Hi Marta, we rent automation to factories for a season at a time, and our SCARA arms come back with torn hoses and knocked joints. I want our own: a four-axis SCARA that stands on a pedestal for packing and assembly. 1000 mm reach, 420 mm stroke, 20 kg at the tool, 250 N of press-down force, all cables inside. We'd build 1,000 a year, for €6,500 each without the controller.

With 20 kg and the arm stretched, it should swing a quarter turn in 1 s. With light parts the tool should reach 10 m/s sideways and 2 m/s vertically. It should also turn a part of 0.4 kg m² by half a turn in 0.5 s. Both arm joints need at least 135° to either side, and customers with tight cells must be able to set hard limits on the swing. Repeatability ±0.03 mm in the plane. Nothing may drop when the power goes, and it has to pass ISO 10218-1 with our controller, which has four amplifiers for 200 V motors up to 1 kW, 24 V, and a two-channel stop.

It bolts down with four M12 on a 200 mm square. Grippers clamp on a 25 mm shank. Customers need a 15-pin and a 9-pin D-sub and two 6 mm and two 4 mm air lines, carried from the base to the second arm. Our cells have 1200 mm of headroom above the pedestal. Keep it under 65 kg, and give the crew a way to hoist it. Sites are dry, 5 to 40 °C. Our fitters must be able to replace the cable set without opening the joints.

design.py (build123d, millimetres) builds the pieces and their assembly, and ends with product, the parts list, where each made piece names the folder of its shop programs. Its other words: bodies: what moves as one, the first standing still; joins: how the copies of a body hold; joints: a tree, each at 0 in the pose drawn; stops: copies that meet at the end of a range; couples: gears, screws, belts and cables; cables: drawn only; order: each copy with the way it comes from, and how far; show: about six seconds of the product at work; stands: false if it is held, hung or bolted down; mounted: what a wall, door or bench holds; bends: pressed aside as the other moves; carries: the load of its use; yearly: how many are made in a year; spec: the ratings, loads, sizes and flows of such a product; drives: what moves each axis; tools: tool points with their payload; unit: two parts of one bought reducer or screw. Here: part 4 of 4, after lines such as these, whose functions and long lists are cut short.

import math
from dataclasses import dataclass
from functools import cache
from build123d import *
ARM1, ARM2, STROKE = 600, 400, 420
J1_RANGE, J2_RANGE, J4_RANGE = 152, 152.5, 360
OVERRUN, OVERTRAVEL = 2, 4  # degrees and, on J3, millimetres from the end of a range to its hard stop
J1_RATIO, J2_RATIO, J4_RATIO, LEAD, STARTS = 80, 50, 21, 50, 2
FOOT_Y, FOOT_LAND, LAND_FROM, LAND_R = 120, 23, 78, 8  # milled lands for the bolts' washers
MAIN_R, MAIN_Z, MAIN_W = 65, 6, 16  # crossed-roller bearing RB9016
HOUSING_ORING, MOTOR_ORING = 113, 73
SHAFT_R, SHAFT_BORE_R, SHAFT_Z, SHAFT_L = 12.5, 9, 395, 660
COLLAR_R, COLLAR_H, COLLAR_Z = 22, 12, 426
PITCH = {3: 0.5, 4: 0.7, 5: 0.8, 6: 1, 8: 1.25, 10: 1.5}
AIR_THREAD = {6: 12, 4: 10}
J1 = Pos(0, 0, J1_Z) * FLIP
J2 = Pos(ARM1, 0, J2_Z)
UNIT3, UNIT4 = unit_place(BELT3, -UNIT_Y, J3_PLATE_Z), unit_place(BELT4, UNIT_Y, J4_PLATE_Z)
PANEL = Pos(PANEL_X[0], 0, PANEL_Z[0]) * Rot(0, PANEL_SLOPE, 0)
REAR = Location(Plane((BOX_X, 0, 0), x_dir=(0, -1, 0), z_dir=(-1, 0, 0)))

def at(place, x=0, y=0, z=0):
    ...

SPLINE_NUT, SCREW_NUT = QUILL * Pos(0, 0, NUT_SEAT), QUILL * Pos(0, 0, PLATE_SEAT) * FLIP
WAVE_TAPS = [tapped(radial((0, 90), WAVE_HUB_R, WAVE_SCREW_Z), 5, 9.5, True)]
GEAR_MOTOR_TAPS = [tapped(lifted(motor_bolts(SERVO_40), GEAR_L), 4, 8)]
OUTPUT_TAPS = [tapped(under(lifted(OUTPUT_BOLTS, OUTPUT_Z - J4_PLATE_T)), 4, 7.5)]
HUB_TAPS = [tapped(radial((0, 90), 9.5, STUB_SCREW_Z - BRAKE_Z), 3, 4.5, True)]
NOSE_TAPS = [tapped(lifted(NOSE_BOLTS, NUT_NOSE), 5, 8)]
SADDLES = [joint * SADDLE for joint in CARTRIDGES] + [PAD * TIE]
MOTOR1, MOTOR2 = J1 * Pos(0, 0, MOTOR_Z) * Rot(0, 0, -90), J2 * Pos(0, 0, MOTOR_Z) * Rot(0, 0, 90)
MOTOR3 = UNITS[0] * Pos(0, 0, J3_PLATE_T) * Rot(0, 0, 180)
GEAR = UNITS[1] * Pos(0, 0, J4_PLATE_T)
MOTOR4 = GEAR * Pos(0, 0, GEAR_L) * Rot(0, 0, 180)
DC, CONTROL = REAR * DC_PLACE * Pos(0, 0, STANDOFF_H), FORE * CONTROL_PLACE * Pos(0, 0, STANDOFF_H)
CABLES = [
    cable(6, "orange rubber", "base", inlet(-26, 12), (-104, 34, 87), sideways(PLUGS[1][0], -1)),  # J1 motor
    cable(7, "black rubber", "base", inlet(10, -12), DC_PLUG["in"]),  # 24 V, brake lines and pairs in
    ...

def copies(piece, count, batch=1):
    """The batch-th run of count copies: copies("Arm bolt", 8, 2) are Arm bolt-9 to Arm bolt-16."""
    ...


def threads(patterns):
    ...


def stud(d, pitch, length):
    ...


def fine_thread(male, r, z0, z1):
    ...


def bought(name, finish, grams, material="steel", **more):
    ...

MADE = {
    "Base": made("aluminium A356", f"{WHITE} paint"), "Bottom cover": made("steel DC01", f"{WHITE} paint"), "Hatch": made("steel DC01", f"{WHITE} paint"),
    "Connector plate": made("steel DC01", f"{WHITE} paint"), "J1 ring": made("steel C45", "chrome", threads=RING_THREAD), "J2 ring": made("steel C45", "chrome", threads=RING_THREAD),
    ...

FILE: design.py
# Cap screws are class 12.9; ring nuts, set screws, strikers and the screws of whatever turns go in with threadlocker; dowels are m6 in H7 holes
STANDARD = {
    "Bottom screw": "ISO7380 M4x8", "Hatch screw": "ISO7380 M4x8", "Connector plate screw": "ISO4762 M4x8", "Earth stud": "ISO4762 M4x10", "Earth nut": "ISO4032 M4", "Earth screw": "ISO4762 M4x8",
    "Main connector screw": "ISO4762 M4x10", "Connector plate nut": "CLINCH M4", "Cable plate nut": "CLINCH M4", "Arm cable plate nut": "CLINCH M4", "Bracket nut": "CLINCH M4",
    "J1 striker": "ISO4762 M10x20", "J1 striker washer": "ISO7089 M10", "J2 striker": "ISO4762 M8x16", "J2 striker washer": "ISO7089 M8",
    "Standoff": "STANDOFF M3x8", "Board screw": "ISO7380 M3x8", "J1 ring screw": "ISO4762 M6x30", "Dowel": "ISO2338 6x14", "J1 stop bolt": "ISO4762 M10x20", "J1 stop washer": "ISO7089 M10",
    "J1 housing screw": "ISO4762 M6x20", "Wave generator set screw": "ISO4026 M5x8", "Circular spline screw": "ISO4762 M5x25", "Flexspline screw": "ISO4762 M8x20",
    "Housing O-ring": f"ORING {HOUSING_ORING}x2", "Motor O-ring": f"ORING {MOTOR_ORING}x2", "Motor plate screw": "ISO4762 M4x16", "Joint motor screw": "ISO4762 M5x16",
    "Cable plate screw": "ISO4762 M4x8", "Arm cable plate screw": "ISO4762 M4x8", "Saddle screw": "ISO4762 M4x6", "Arm bolt": "ISO4762 M8x30", "Cap screw": "ISO4762 M4x10", "End cover screw": "ISO7380 M4x8",
    "J2 stop bolt": "ISO4762 M8x12", "J2 housing screw": "ISO4762 M6x30", "Screw nut screw": "ISO4762 M5x12", "Spline nut screw": "ISO4762 M5x14", "Nut pulley screw": "ISO4762 M5x14", "Spline pulley screw": "ISO4762 M5x25",
    "Spline plate screw": "ISO4762 M5x20", "Spline plate rear screw": "ISO4762 M5x16", "Stop cap screw": "ISO4762 M4x10", "Collar screw": "ISO4762 M4x16",
    "J3 rear screw": "ISO4762 M5x20", "J3 front screw": "ISO4762 M5x14", "J3 motor screw": "ISO4762 M5x12",
    "J3 pulley set screw": "ISO4026 M5x6", "J4 unit washer": "ISO7089 M4", "J4 unit screw": "ISO4762 M4x16", "J4 gear screw": "ISO4762 M5x18", "J4 motor screw": "ISO4762 M4x12",
    "J4 pulley screw": "ISO4762 M4x30", "J4 housing screw": "ISO4762 M4x16", "Brake housing screw": "ISO4762 M4x30", "Brake screw": "ISO4762 M4x12", "Brake hub set screw": "ISO4026 M3x4", "Gyro screw": "ISO7380 M3x8",
    "Panel foot screw": "ISO4762 M4x8", "Panel screw": "ISO4762 M4x8", "Jack screw nut": "ISO4032 M3", "Fitting nut M12": "ISO4035 M12x1", "Fitting nut M10": "ISO4035 M10x1",
    "Lamp nut": "ISO4035 M16x1", "Button nut": "ISO4035 M12x1", "Upper cover screw": "ISO4762 M4x16", "Lower cover screw": "ISO4762 M4x10",
    "Sleeve screw": "ISO10642 M4x12", "Arm clamp screw": "ISO4762 M4x16", "J4 bearing inner ring": "BEARING 6903", "J4 bearing outer ring": "BEARING 6903",
}
SERVO = {n: f"AC servo motor 200 V {watts} W {torque} N m with shaft seal and batteryless absolute encoder" for n, watts, torque in ((1, 750, 2.39), (2, 600, 1.91), (3, 400, 1.27), (4, 150, 0.48))}
SERVO[4] += ", and spring-applied brake 24 V 7 W 0.48 N m"
WAVE = {n: f"strain wave gear set size 32, {ratio}:1, with Oldham coupling" for n, ratio in ((1, J1_RATIO), (2, J2_RATIO))}
SCREW_SPLINE, PLANETARY, BRAKE = f"ball screw spline 25{LEAD} with two rotary nuts, hollow shaft 660", "planetary gearbox size 14, 21:1, with clamp input", "spring-applied brake 24 V 8 W 2.5 N m with hub"
MAIN_BEARING, CRANK_BEARING = "crossed roller bearing RB9016 UU 90 x 130 x 16", "full complement cylindrical roller bearing NCF 2912 C3 60 x 85 x 16"
INLET_NAME, LAMP_NAME = "heavy-duty connector size 10B, 42 poles and earth, 250 V 10 A, bulkhead housing with latch", "panel lamp LED 24 V 0.5 W, M16"
BOUGHT = {
    **{f"J{n} motor": bought(SERVO[n], "black paint", grams, "aluminium") for n, grams in ((1, 1750), (2, 1400), (3, 920), (4, 660))},
    **{f"J{n} rotor": bought(SERVO[n], "steel", grams) for n, grams in ((1, 600), (2, 500), (3, 300), (4, 120))},
    **{f"J{n} circular spline": bought(WAVE[n], "blackened steel", 470) for n in WAVE},
    **{f"J{n} flexspline": bought(WAVE[n], "steel", 110) for n in WAVE},
    **{f"J{n} wave generator": bought(WAVE[n], "steel", 310, threads=threads(WAVE_TAPS)) for n in WAVE},
    "Main bearing inner ring": bought(MAIN_BEARING, "steel", 330), "Main bearing outer ring": bought(MAIN_BEARING, "steel", 420),
    "Crank bearing inner ring": bought(CRANK_BEARING, "steel", 150), "Crank bearing outer ring": bought(CRANK_BEARING, "steel", 140),
    "Lip seal": bought("radial shaft seal 65 x 80 x 8 NBR", "black rubber", 17, "rubber NBR"), "Cable bush": bought("flanged polymer bush 45 x 50 x 50", "grey plastic", 28, "acetal (POM)"),
    "J1 buffer": bought("urethane sleeve 15.5 x 25 x 10", "black rubber", 3.6, "TPU"), "J2 buffer": bought("urethane sleeve 12.5 x 22 x 8", "black rubber", 2.5, "TPU"),
    "Crank snap ring": bought("snap ring (circlip) SW 60 x 1.5, for a shaft", "blackened steel", 5, "spring steel", flexible=True),
    "Sleeve snap ring": bought("snap ring (circlip) SB 85 x 2.5, for a bore", "blackened steel", 17, "spring steel", flexible=True),
    "Cable spring": bought("cable guard coil 28 x 250, wire 1.2, pitch 2.5, closed ends", "steel", 75, "stainless spring steel 301", flexible=True),
    **{name: bought("in-line connector, 15 poles, keyed and latched, 600 V 9 A", "#e8e4d8 plastic", 6, "PA6") for name in ("Power socket", "Power plug")},
    "Shaft": bought(SCREW_SPLINE, "steel", 1150, threads=fine_thread(True, SHAFT_R, SHAFT_L - COLLAR_H - 2, SHAFT_L)), "Screw nut": bought(SCREW_SPLINE, "steel", 540, threads=threads(NOSE_TAPS)),
    "Screw nut ring": bought(SCREW_SPLINE, "steel", 390), "Spline nut": bought(SCREW_SPLINE, "steel", 660, threads=threads(NOSE_TAPS)), "Spline nut ring": bought(SCREW_SPLINE, "steel", 390),
    "Bumper": bought("urethane washer 32 x 26 x 5", "black rubber", 2, "TPU"), "Top bumper": bought("urethane washer 42 x 26 x 10", "black rubber", 10, "TPU"),
    "J3 belt": bought("toothed belt 12 AT5-600, polyurethane with steel cords", "black rubber", 25, "TPU"), "J4 belt": bought("toothed belt 25 AT5-660, polyurethane with steel cords", "black rubber", 56, "TPU"),
    "J4 gear case": bought(PLANETARY, "aluminium", 220, "aluminium", threads=threads(GEAR_MOTOR_TAPS)), "J4 gear output": bought(PLANETARY, "steel", 260, threads=threads(OUTPUT_TAPS)),
    "J4 gear input": bought(PLANETARY, "steel", 50), "Brake": bought(BRAKE, "zinc steel", 230), "Brake hub": bought(BRAKE, "steel", 40, threads=threads(HUB_TAPS)),
    "Gyro": bought("quartz gyro sensor module 5 V 0.1 W", "black plastic", 15, "aluminium"),
    "Main connector": bought(INLET_NAME, "#6d777d paint", 190, "aluminium"), "Connector latch": bought(INLET_NAME, "#2b3033 plastic", 25, "PA6-GF30"),
    "Earth lug": bought("ring terminal M4 for 1.5 mm2", "zinc steel", 1, "copper"), "Earth lock washer": bought("serrated lock washer DIN 6798 A 4.3", "zinc steel", 0.2),
    "D-sub 15": bought("D-sub socket 15-pin, panel mount", "#3a3d40 plastic", 10), "D-sub 9": bought("D-sub socket 9-pin, panel mount", "#3a3d40 plastic", 7),
    "Jack screw": bought("D-sub jack screw M3, male and female", "zinc steel", 0.8, threads=stud(3, PITCH[3], 6.5)),
    **{f"Air fitting {d}": bought(f"push-in bulkhead union for {d} mm tube, M{m}x1", "#3a3d40 plastic", 2 * m - 6, "brass", threads=stud(m, 1, 14)) for d, m in AIR_THREAD.items()},
    "Brake release button": bought("push button, momentary, 24 V 1 A, M12", "#c9d6d2 plastic", 8, "PC", threads=stud(12, 1, 19)),
    "Lamp": bought(LAMP_NAME, "chrome", 22, "brass", threads=stud(16, 1, 22)), "Lamp lens": bought(LAMP_NAME, "#c8431c plastic", 3, "PC"),
}


def put(names, way, travel, **more):
    return {"put": [names] if isinstance(names, str) else names, "from": [round(v, 4) for v in way], "travel": travel, **more}


def way(place, x=0, y=0, z=1):
    return at(place, x, y, z) - place.position


def crank_side(n):
    """What turns with the first arm at joint n."""
    ones = ("Crank", "Main bearing inner ring", "Inner ring nut", "Crank bearing inner ring", "Crank snap ring", "Flexspline spacer", "Cable bush")
    screws = (("Flexspline screw", 8), ("Arm bolt", 8))
    return [f"{piece}-{n}" for piece in ones] + [f"J{n} flexspline-1", f"Dowel-{n + 1}"] + [name for piece, count in screws for name in copies(piece, count, n)]


def housing_side(n):
    """What stands with the housing in cartridge n."""
    ones = ("Gear housing", "Bearing sleeve", "Sleeve snap ring", "Main bearing outer ring", "Outer ring nut", "Crank bearing outer ring", "Lip seal", "Housing O-ring", "Motor O-ring", "Motor plate", "Cable plate", "Cable spring")
    screws = (("Sleeve screw", 4), ("Circular spline screw", 16), ("Motor plate screw", 6), ("Joint motor screw", 4), ("Cable plate screw", 2), ("Cable plate nut", 2))
    return [f"{piece}-{n}" for piece in ones] + [f"J{n} circular spline-1", f"J{n} motor-1", *saddle_parts(n)] + [name for piece, count in screws for name in copies(piece, count, n)]


def saddle_parts(n):
    return [f"Cable saddle-{n}", *copies("Saddle liner", 2, n), *copies("Saddle screw", 2, n)]


def cartridge_groups(n, joint, motor):
    """The crank in its ring, the housing, and the motor on its plate."""
    out, back = way(joint), way(joint, z=-1)
    first, second = copies("Wave generator set screw", 2, n)
    return [
        {"group": f"crank {n}", "steps": [{"put": [f"Crank-{n}"]}, put([f"Main bearing inner ring-{n}", f"Main bearing outer ring-{n}"], back, 35), put(f"Inner ring nut-{n}", back, 20), put(f"Dowel-{n + 1}", back, 15),
                                          put(f"J{n} ring-1", back, 60), put(f"Outer ring nut-{n}", out, 115)]},
        {"group": f"housing {n}", "steps": [{"put": [f"Gear housing-{n}"]}, put(f"Bearing sleeve-{n}", back, 100), put(copies("Sleeve screw", 4, n), back, 80), put(f"Lip seal-{n}", out, 70)]},
        {"group": f"motor {n}", "steps": [{"put": [f"Motor plate-{n}"]}, put(f"Motor O-ring-{n}", out, 10), put([f"J{n} motor-1", f"J{n} rotor-1"], out, 60), put(copies("Joint motor screw", 4, n), out, 140),
                                          put(f"J{n} wave generator-1", back, 35), put(first, way(motor, 1, 0, 0), 60), put(second, way(motor, 0, 1, 0), 60)]},
    ]


def gear_order(n, joint):
    """Closes cartridge n over its crank."""
    out = way(joint)
    return [put(f"@housing {n}", out, 110), put(copies(f"J{n} housing screw", 8), out, 80), put([f"Crank bearing inner ring-{n}", f"Crank bearing outer ring-{n}"], out, 65),
            put(f"Crank snap ring-{n}", out, 50), put(f"Sleeve snap ring-{n}", out, 50),
            put(f"J{n} circular spline-1", out, 25), put(copies("Circular spline screw", 16, n), out, 35), put(f"J{n} flexspline-1", out, 55), put(f"Flexspline spacer-{n}", out, 55),
            put(copies("Flexspline screw", 8, n), out, 70), put(f"Housing O-ring-{n}", out, 20), put(f"@motor {n}", out, 40), put(copies("Motor plate screw", 6, n), out, 40)]


def saddle_order(n, *between):
    """Closes clamp n on the cable unit."""
    up, (outer, inner) = way(SADDLES[n - 1]), copies("Saddle liner", 2, n)
    return [put(inner, up, 80), *between, put(outer, up, 80), put(f"Cable saddle-{n}", up, 80), put(copies("Saddle screw", 2, n), up, 80)]


def clamp_order(n, joint):
    """One end of the cable unit is fed, plugs first, from the arm's opening through the bush, and drawn out of the port by hand."""
    return [{"group": f"cable plate {n}", "steps": [{"put": [f"Cable plate-{n}"]}, put(copies("Cable plate nut", 2, n), AHEAD, 10)]},
            put(f"@cable plate {n}", BEHIND, 110), put(copies("Cable plate screw", 2, n), way(joint), 45), *saddle_order(n, {"put": [f"Cable spring-{n}"], "in_place": "threaded"})]


def earth_parts(n):
    """The earth point in the first arm (1), the second arm (2) or the base (3), from the metal up."""
    return [f"Earth lock washer-{n + 1}", f"Earth lug-{n + 1}", f"Earth screw-{n}"]


def striker_parts(n):
    return [f"J{n} {part}-1" for part in ("striker washer", "striker", "buffer")]


def socket_order(n, place):
    """Fittings of the connector plate (1) or the user panel (2); then, with the panel held beside its place, the cable unit's D-subs from behind."""
    return [put(copies("Air fitting 6", 2, n) + copies("Air fitting 4", 2, n), way(place), 25), put(copies("Fitting nut M12", 2, n) + copies("Fitting nut M10", 2, n), way(place, z=-1), 20),
            put([f"D-sub 15-{n}", f"D-sub 9-{n}"], way(place, z=-1), 20), put(copies("Jack screw", 4, n), way(place), 25), put(copies("Jack screw nut", 4, n), way(place, z=-1), 20)]


def board_order(n, board, place):
    return [put(copies("Standoff", 4, n), way(place, z=-1), 12), put(board, way(place), 15), put(copies("Board screw", 4, n), way(place), 15)]


ABOVE, BELOW, AHEAD, BEHIND = (0, 0, 1), (0, 0, -1), (1, 0, 0), (-1, 0, 0)
ORDER = [
    {"put": ["Base-1"]},
    put("Dowel-1", ABOVE, 15),
    *cartridge_groups(1, J1, MOTOR1),
    {"group": "joint 1", "steps": [{"put": ["@crank 1"]}, *gear_order(1, J1), put(copies("J1 stop washer", 2), ABOVE, 25), put(copies("J1 stop bolt", 2), ABOVE, 30)]},
    put("@joint 1", ABOVE, 280),
    put(copies("J1 ring screw", 10), ABOVE, 60),
    {"group": "arm", "steps": [{"put": ["First arm-1"]}, *(put(name, side, 25) for n, side in ((1, BELOW), (2, ABOVE)) for name in striker_parts(n))]},
    put("@arm", ABOVE, 30),
    put(copies("Arm bolt", 8), ABOVE, 110),
    *cartridge_groups(2, J2, MOTOR2),
    {"group": "joint 2", "steps": [{"put": ["Second arm-1"]}, put("@crank 2", BELOW, 120), *gear_order(2, J2), put(copies("J2 stop bolt", 2), BELOW, 20)]},
    put("@joint 2", ABOVE, 30),
    put(copies("Arm bolt", 8, 2), BELOW, 110),
    *(put(name, ABOVE, 70) for name in earth_parts(2)),
    {"group": "spline nut", "steps": [{"put": ["Spline nut ring-1", "Spline nut-1"]}, put("Bumper-1", BELOW, 10)]},
    put("@spline nut", ABOVE, 140),
    put(copies("Spline nut screw", 4), ABOVE, 80),
    put("Spline pulley-1", ABOVE, 70),
    put(copies("Spline pulley screw", 6), ABOVE, 70),
    # Both units go in at the front end of their slots, where the belts are slack
    {"group": "J4 drive pulley", "steps": [{"put": ["J4 pulley-1"]}, put("Pulley flange-1", BELOW, 25), put("Pulley flange-2", ABOVE, 20)]},
    {"group": "J4 unit", "steps": [{"put": ["J4 plate-1"]}, put(["J4 gear case-1", "J4 gear output-1", "J4 gear input-1"], ABOVE, 25), put(copies("J4 gear screw", 4), ABOVE, 60), put(["J4 motor-1", "J4 rotor-1"], ABOVE, 30),
                                   put(copies("J4 motor screw", 4), ABOVE, 130), put("@J4 drive pulley", BELOW, 15), put(copies("J4 pulley screw", 6), BELOW, 45), {"put": ["J4 belt-1"], "in_place": "wound"},
                                   put(["J4 bearing inner ring-1", "J4 bearing outer ring-1"], BELOW, 15), put("J4 housing-1", BELOW, 55), put(copies("J4 housing screw", 4), ABOVE, 180)]},
    put("@J4 unit", ABOVE, 180),
    {"group": "J3 drive pulley", "steps": [{"put": ["J3 pulley-1"]}, put("J3 pulley flange-1", BELOW, 45), put("J3 pulley flange-2", ABOVE, 20)]},
    {"group": "J3 unit", "steps": [{"put": ["J3 plate-1"]}, put(["J3 motor-1", "J3 rotor-1"], ABOVE, 40), put(copies("J3 motor screw", 4), ABOVE, 125), put("@J3 drive pulley", BELOW, 35),
                                   put("J3 pulley set screw-1", way(UNIT3, 1, 0, 0), 70), put("J3 pulley set screw-2", way(UNIT3, 0, 1, 0), 40), {"put": ["J3 belt-1"], "in_place": "wound"},
                                   put("Brake housing-1", BELOW, 70), put(copies("Brake housing screw", 3), BELOW, 60), put(["Brake-1", "Brake hub-1"], BELOW, 40), put(copies("Brake screw", 4), BELOW, 40),
                                   put("Brake hub set screw-1", way(UNIT3, 1, 0, 0), 45), put("Brake hub set screw-2", way(UNIT3, 0, 1, 0), 45)]},
    put("@J3 unit", ABOVE, 110),
    put(["Dowel-4", "Dowel-5"], ABOVE, 20),
    {"group": "screw nut", "steps": [{"put": ["Spline plate-1"]}, put(["Screw nut ring-1", "Screw nut-1"], BELOW, 70), put(copies("Screw nut screw", 4), BELOW, 25), put("Nut pulley-1", BELOW, 15),
                                     put(copies("Nut pulley screw", 6), BELOW, 30), put("Stop cap-1", ABOVE, 45), put(copies("Stop cap screw", 2), ABOVE, 45), put("Top bumper-1", ABOVE, 10)]},
    put("@screw nut", ABOVE, 50),
    put(copies("Spline plate screw", 2) + copies("Spline plate rear screw", 6), ABOVE, 60),
    # A force gauge pulls each unit back, J3 with 240 N and J4 with 780 N, while its screws are tightened
    put(copies("J3 rear screw", 2) + copies("J3 front screw", 2), ABOVE, 50),
    put(copies("J4 unit washer", 4), ABOVE, 30),
    put(copies("J4 unit screw", 4), ABOVE, 30),
    put("Shaft-1", BELOW, 630),  # the screw nut turns as the shaft goes in and pushes the nuts' transport sleeves out
    put("Shaft collar-1", BELOW, 50),
    put("Top collar-1", ABOVE, 20),
    put(copies("Collar screw", 2), (0, -1, 0), 35),
    put("Gyro-1", ABOVE, 20),
    put(copies("Gyro screw", 2), ABOVE, 25),
    put("Cable bush-1", ABOVE, 125),
    put("Cable bush-2", BELOW, 125),
    # The arm's clamp is closed on the middle of the cable unit on the bench, and goes in with it through the arm's rear end while both ends of the unit are free
    {"group": "arm clamp", "steps": [{"put": ["Arm cable plate-1"]}, put(copies("Arm cable plate nut", 2), BELOW, 10), put("Arm cable plate nut-3", ABOVE, 10), *saddle_order(3)]},
    {"put": ["@arm clamp"], "path": [[0, 0, 9], [-430, 0, 0]]},
    put(copies("Arm cable plate screw", 2), ABOVE, 90),
    put("Arm clamp screw-1", BELOW, 30),
    *({"put": [name], "path": [[0, 0, 15], [20, 0, 0], [0, 0, 75]]} for name in earth_parts(1)[:2]),
    put(earth_parts(1)[2], ABOVE, 90),
    *clamp_order(1, J1),
    *clamp_order(2, J2),
    *(put(name, BEHIND, 25) for name in earth_parts(3)),

    {"group": "rear panel", "steps": [{"put": ["Connector plate-1"]}, put(copies("Connector plate nut", 4), AHEAD, 10), *board_order(1, "DC-DC board-1", DC), *socket_order(1, REAR), put(["Main connector-1", "Connector latch-1"], BEHIND, 25),
                                      put(copies("Main connector screw", 4) + ["Earth stud-1"], BEHIND, 55),
                                      *(put(f"Earth {part}-1", AHEAD, 15) for part in ("lock washer", "lug", "nut"))]},
    {"group": "in-line plug", "steps": [{"put": ["Power socket-1"]}, put("Power plug-1", BELOW, 15)]},
    {"put": ["@in-line plug"], "path": [[0, -15, 0], [-80, 0, 0]]},
    put("@rear panel", BEHIND, 40),
    put(copies("Connector plate screw", 8), BEHIND, 20),
    {"group": "bracket", "steps": [{"put": ["Panel bracket-1"]}, put(copies("Bracket nut", 2), way(PANEL, z=-1), 6), *board_order(2, "Control board-1", CONTROL)]},
    put("@bracket", ABOVE, 220),
    put(copies("Panel foot screw", 2), ABOVE, 30),
    {"group": "top panel", "steps": [{"put": ["User panel-1"]}, put(["Lamp-1", "Lamp lens-1"], way(PANEL), 30), put("Brake release button-1", way(PANEL), 25), put(["Lamp nut-1", "Button nut-1"], way(PANEL, z=-1), 25),
                                     *socket_order(2, PANEL)]},
    put("@top panel", ABOVE, 220),
    put(copies("Panel foot screw", 2, 2), ABOVE, 30),
    put(copies("Panel screw", 2), way(PANEL), 15),
    put("Upper cover-1", ABOVE, 580),
    put(copies("Upper cover screw", 4), ABOVE, 220),
    put("Lower cover-1", BELOW, 110),
    put(copies("Lower cover screw", 4), BELOW, 40),
    put("Arm cap-1", ABOVE, 20), put(copies("Cap screw", 4), ABOVE, 20),
    put("Arm cap-2", BELOW, 20), put(copies("Cap screw", 4, 2), BELOW, 20),
    put("End cover-1", BEHIND, 20), put(copies("End cover screw", 4), BEHIND, 20),
    put("End cover-2", AHEAD, 20), put(copies("End cover screw", 4, 2), AHEAD, 20),
    put("Hatch-1", AHEAD, 20), put(copies("Hatch screw", 4), AHEAD, 20),
    put("Bottom cover-1", BELOW, 20), put(copies("Bottom screw", 6), BELOW, 20),
]

SECOND_ARM_ONES = ("Second arm", "J2 ring", "Screw nut ring", "Spline nut ring", "Spline plate", "Stop cap", "Top bumper", "J3 plate", "J3 motor", "J3 belt", "Brake housing", "Brake", "J4 plate", "J4 gear case", "J4 motor",
                   "J4 belt", "J4 housing", "J4 bearing outer ring", "Gyro", "User panel", "Panel bracket", "Control board", "Lamp", "Lamp lens", "Lamp nut", "Brake release button", "Button nut", "Upper cover", "Lower cover")
SECOND_ARM_ALL = {"J2 stop bolt": 2, "J2 housing screw": 8, "Screw nut screw": 4, "Spline nut screw": 4, "Spline plate screw": 2, "Spline plate rear screw": 6, "Stop cap screw": 2, "J3 rear screw": 2, "J3 front screw": 2,
                  "J3 motor screw": 4, "J4 unit washer": 4, "J4 unit screw": 4, "J4 gear screw": 4, "J4 motor screw": 4, "J4 housing screw": 4, "Brake housing screw": 3, "Brake screw": 4, "Gyro screw": 2,
                  "Bracket nut": 2, "Panel foot screw": 4, "Panel screw": 2, "Upper cover screw": 4, "Lower cover screw": 4}
SECOND_ARM_HALF = {"Standoff": 4, "Board screw": 4, "D-sub 15": 1, "D-sub 9": 1, "Jack screw": 4, "Jack screw nut": 4, "Air fitting 6": 2, "Air fitting 4": 2, "Fitting nut M12": 2, "Fitting nut M10": 2}
CLINCHED = {"Connector plate-1": copies("Connector plate nut", 4), "Panel bracket-1": copies("Bracket nut", 2), "Arm cable plate-1": copies("Arm cable plate nut", 3),
            **{f"Cable plate-{n}": copies("Cable plate nut", 2, n) for n in (1, 2)}}


def hinge(name, on_body, moves, place, **more):
    return {"name": name, "type": "hinge", "on": on_body, "moves": moves, "at": list(place.position), "axis": [0, 0, 1], **more}


product = {
    "name": "SCARA robot, 1000 mm reach, 20 kg",
    "yearly": 1000,
    "pieces": {**{name: {"folder": name.lower().replace(" ", "_").replace("-", "_"), **piece} for name, piece in MADE.items()}, **{name: {"bought": size} for name, size in STANDARD.items()}, **BOUGHT},
    "bodies": {
        "base": ["Base-1"],
        "first arm": ["First arm-1", *striker_parts(1), *striker_parts(2), *earth_parts(1), *crank_side(1), *crank_side(2),
                      "Arm cable plate-1", *copies("Arm cable plate nut", 3), *copies("Arm cable plate screw", 2), "Arm clamp screw-1", *saddle_parts(3),
                      *copies("Arm cap", 2), *copies("Cap screw", 8), *copies("End cover", 2), *copies("End cover screw", 8)],
        "second arm": [*(f"{piece}-1" for piece in SECOND_ARM_ONES), "Dowel-4", "Dowel-5", *housing_side(2), *earth_parts(2), *(name for piece, count in SECOND_ARM_ALL.items() for name in copies(piece, count)),
                       *(name for piece, count in SECOND_ARM_HALF.items() for name in copies(piece, count, 2))],
        **{f"rotor {n}": [f"J{n} rotor-1", f"J{n} wave generator-1", *copies("Wave generator set screw", 2, n)] for n in (1, 2)},
        "spline nut": ["Spline nut-1", "Spline pulley-1", "Bumper-1", *copies("Spline pulley screw", 6)],
        "shaft": ["Shaft-1", "Shaft collar-1", "Top collar-1", *copies("Collar screw", 2)],
        "screw nut": ["Screw nut-1", "Nut pulley-1", *copies("Nut pulley screw", 6)],
        "rotor 3": ["J3 rotor-1", "J3 pulley-1", "Brake hub-1", *copies("J3 pulley set screw", 2), *copies("J3 pulley flange", 2), *copies("Brake hub set screw", 2)],
        "gear output": ["J4 gear output-1", "J4 pulley-1", "J4 bearing inner ring-1", *copies("J4 pulley screw", 6), *copies("Pulley flange", 2)],
        "rotor 4": ["J4 rotor-1", "J4 gear input-1"],
    },
    "joins": [
        *([f"{part}-{n}", f"{seat}-{n}", "press"] for n in (1, 2)
          for part, seat in (("Main bearing inner ring", "Crank"), ("Crank bearing inner ring", "Crank"), ("Bearing sleeve", "Gear housing"), ("Crank bearing outer ring", "Bearing sleeve"), ("Lip seal", "Bearing sleeve"))),
        *([f"{ring}-{n}", f"{seat}-{n}", "snap"] for n in (1, 2) for ring, seat in (("Crank snap ring", "Crank"), ("Sleeve snap ring", "Bearing sleeve"))),
        ["J4 bearing inner ring-1", "J4 pulley-1", "press"],
        *([f"Main bearing outer ring-{n}", f"J{n} ring-1", "press"] for n in (1, 2)),
        *([f"Dowel-{k + 1}", seat, "press"] for k, seat in enumerate(("Base-1", "Crank-1", "Crank-2", "Second arm-1", "Second arm-1"))),
        *([name, plate, "press"] for n, plate in ((1, "Connector plate-1"), (2, "Panel bracket-1")) for name in copies("Standoff", 4, n)),
        *([name, plate, "press"] for plate, nuts in CLINCHED.items() for name in nuts),
        *([f"J{n} buffer-1", f"J{n} striker-1", "press"] for n in (1, 2)),
        *([name, "First arm-1", "press"] for name in copies("Cable bush", 2)),
        *([name, wheel, "press"] for flange, wheel in (("J3 pulley flange", "J3 pulley-1"), ("Pulley flange", "J4 pulley-1")) for name in copies(flange, 2)),
        *([half, f"Cable spring-{n}", "clamp"] for n in (1, 2) for half in copies("Saddle liner", 2, n)),
        ["Shaft collar-1", "Shaft-1", "clamp"], ["Top collar-1", "Shaft-1", "clamp"], ["J4 gear input-1", "J4 rotor-1", "clamp"],
        ["Bumper-1", "Spline nut-1", "glue"], ["Top bumper-1", "Stop cap-1", "glue"],
    ],
    "joints": [
        hinge("J1", "base", "first arm", J1 * Pos(0, 0, MAIN_Z + MAIN_W / 2), range=[-J1_RANGE, J1_RANGE]),
        hinge("J2", "first arm", "second arm", J2 * Pos(0, 0, MAIN_Z + MAIN_W / 2), range=[-J2_RANGE, J2_RANGE]),
        hinge("J4", "second arm", "spline nut", SPLINE_NUT, range=[-J4_RANGE, J4_RANGE]),
        {"name": "J3", "type": "slide", "on": "spline nut", "moves": "shaft", "at": list(SPLINE_NUT.position), "axis": [0, 0, 1], "range": [-STROKE, 0]},
        hinge("J1 motor", "base", "rotor 1", MOTOR1),
        hinge("J2 motor", "second arm", "rotor 2", MOTOR2),
        hinge("J3 nut", "second arm", "screw nut", SCREW_NUT),
        hinge("J3 motor", "second arm", "rotor 3", MOTOR3),
        hinge("J4 gear", "second arm", "gear output", GEAR),
        hinge("J4 motor", "second arm", "rotor 4", MOTOR4),
    ],
    # The ranges end in the controller; the buffers of J1 and J2 meet their stop bolts OVERRUN further on, and the collars their bumpers OVERTRAVEL. J4 has no hard stop.
    "stops": [{"joint": "J3", "at": OVERTRAVEL, "between": ["Shaft collar-1", "Bumper-1"]}, {"joint": "J3", "at": -STROKE - OVERTRAVEL, "between": ["Top collar-1", "Top bumper-1"]}],
    "bends": [[f"Cable spring-{n}", f"Crank-{n}"] for n in (1, 2)],
    "couples": [
        {"follows": "J1 motor", "drive": "J1", "ratio": -J1_RATIO, "between": ["J1 wave generator-1", "J1 flexspline-1"], "unit": True},
        {"follows": "J2 motor", "drive": "J2", "ratio": J2_RATIO, "between": ["J2 wave generator-1", "J2 flexspline-1"], "unit": True},
        {"follows": "J3 nut", "drive": "J3", "ratio": -360 / LEAD, "between": ["Screw nut-1", "Shaft-1"], "unit": True},
        {"follows": "J3 motor", "drive": "J3 nut", "between": ["J3 pulley-1", "Nut pulley-1"], "belt": "J3 belt-1"},
        {"follows": "J4 gear", "drive": "J4", "between": ["J4 pulley-1", "Spline pulley-1"], "belt": "J4 belt-1"},
        {"follows": "J4 motor", "drive": "J4 gear", "ratio": J4_RATIO, "between": ["J4 gear input-1", "J4 gear output-1"], "unit": True},
    ],
    # Ratings are the motors' torques through the ratios before losses; the peaks of J1 and J4 are limited to what their gears bear, and the speeds of J1 and J2 to their gears' 4800 rpm
    "drives": [
        {"joint": "J1", "by": ["J1 motor-1", "J1 rotor-1"], "rated": 190, "peak": 395, "speed": 360, "brake": False},
        {"joint": "J2", "by": ["J2 motor-1", "J2 rotor-1"], "rated": 95, "peak": 280, "speed": 576, "brake": False},
        {"joint": "J3", "by": ["J3 motor-1", "J3 rotor-1"], "rated": 300, "peak": 900, "speed": 2350, "brake": True, "with": "J4"},
        {"joint": "J4", "by": ["J4 motor-1", "J4 rotor-1"], "rated": 10, "peak": 27, "speed": 1700, "brake": True},
    ],
    "tools": [{"on": "Shaft-1", "at": [ARM1 + ARM2, 0, SHAFT_Z], "payload_kg": 20}],
    "cables": CABLES,
    "order": ORDER,
    "show": [
        {"move": {"J1": -55, "J2": 70, "J4": 60}, "seconds": 1.1},
        {"move": {"J3": -370}, "seconds": 0.6},
        {"move": {"J3": -60}, "seconds": 0.6},
        {"move": {"J1": 40, "J2": -105, "J4": -180}, "seconds": 1.4},
        {"move": {"J3": -370}, "seconds": 0.6},
        {"move": {"J4": 180}, "seconds": 0.6},
        {"move": {"J3": 0}, "seconds": 0.6},
        {"move": {"J1": 0, "J2": 0, "J4": 0}, "seconds": 1},
    ],
    "stands": False,
    "mounted": ["Base-1"],
    "carries": [{"on": ["Shaft-1"], "newtons": 200}],
    "spec": {"grams": 50000, "size": [1243, 2 * FOOT_Y, SHAFT_Z + SHAFT_L], "loads": [{"on": "Shaft-1", "newtons": 250, "way": [0, 0, 1], "at": [ARM1 + ARM2, 0, SHAFT_Z]}]},
}
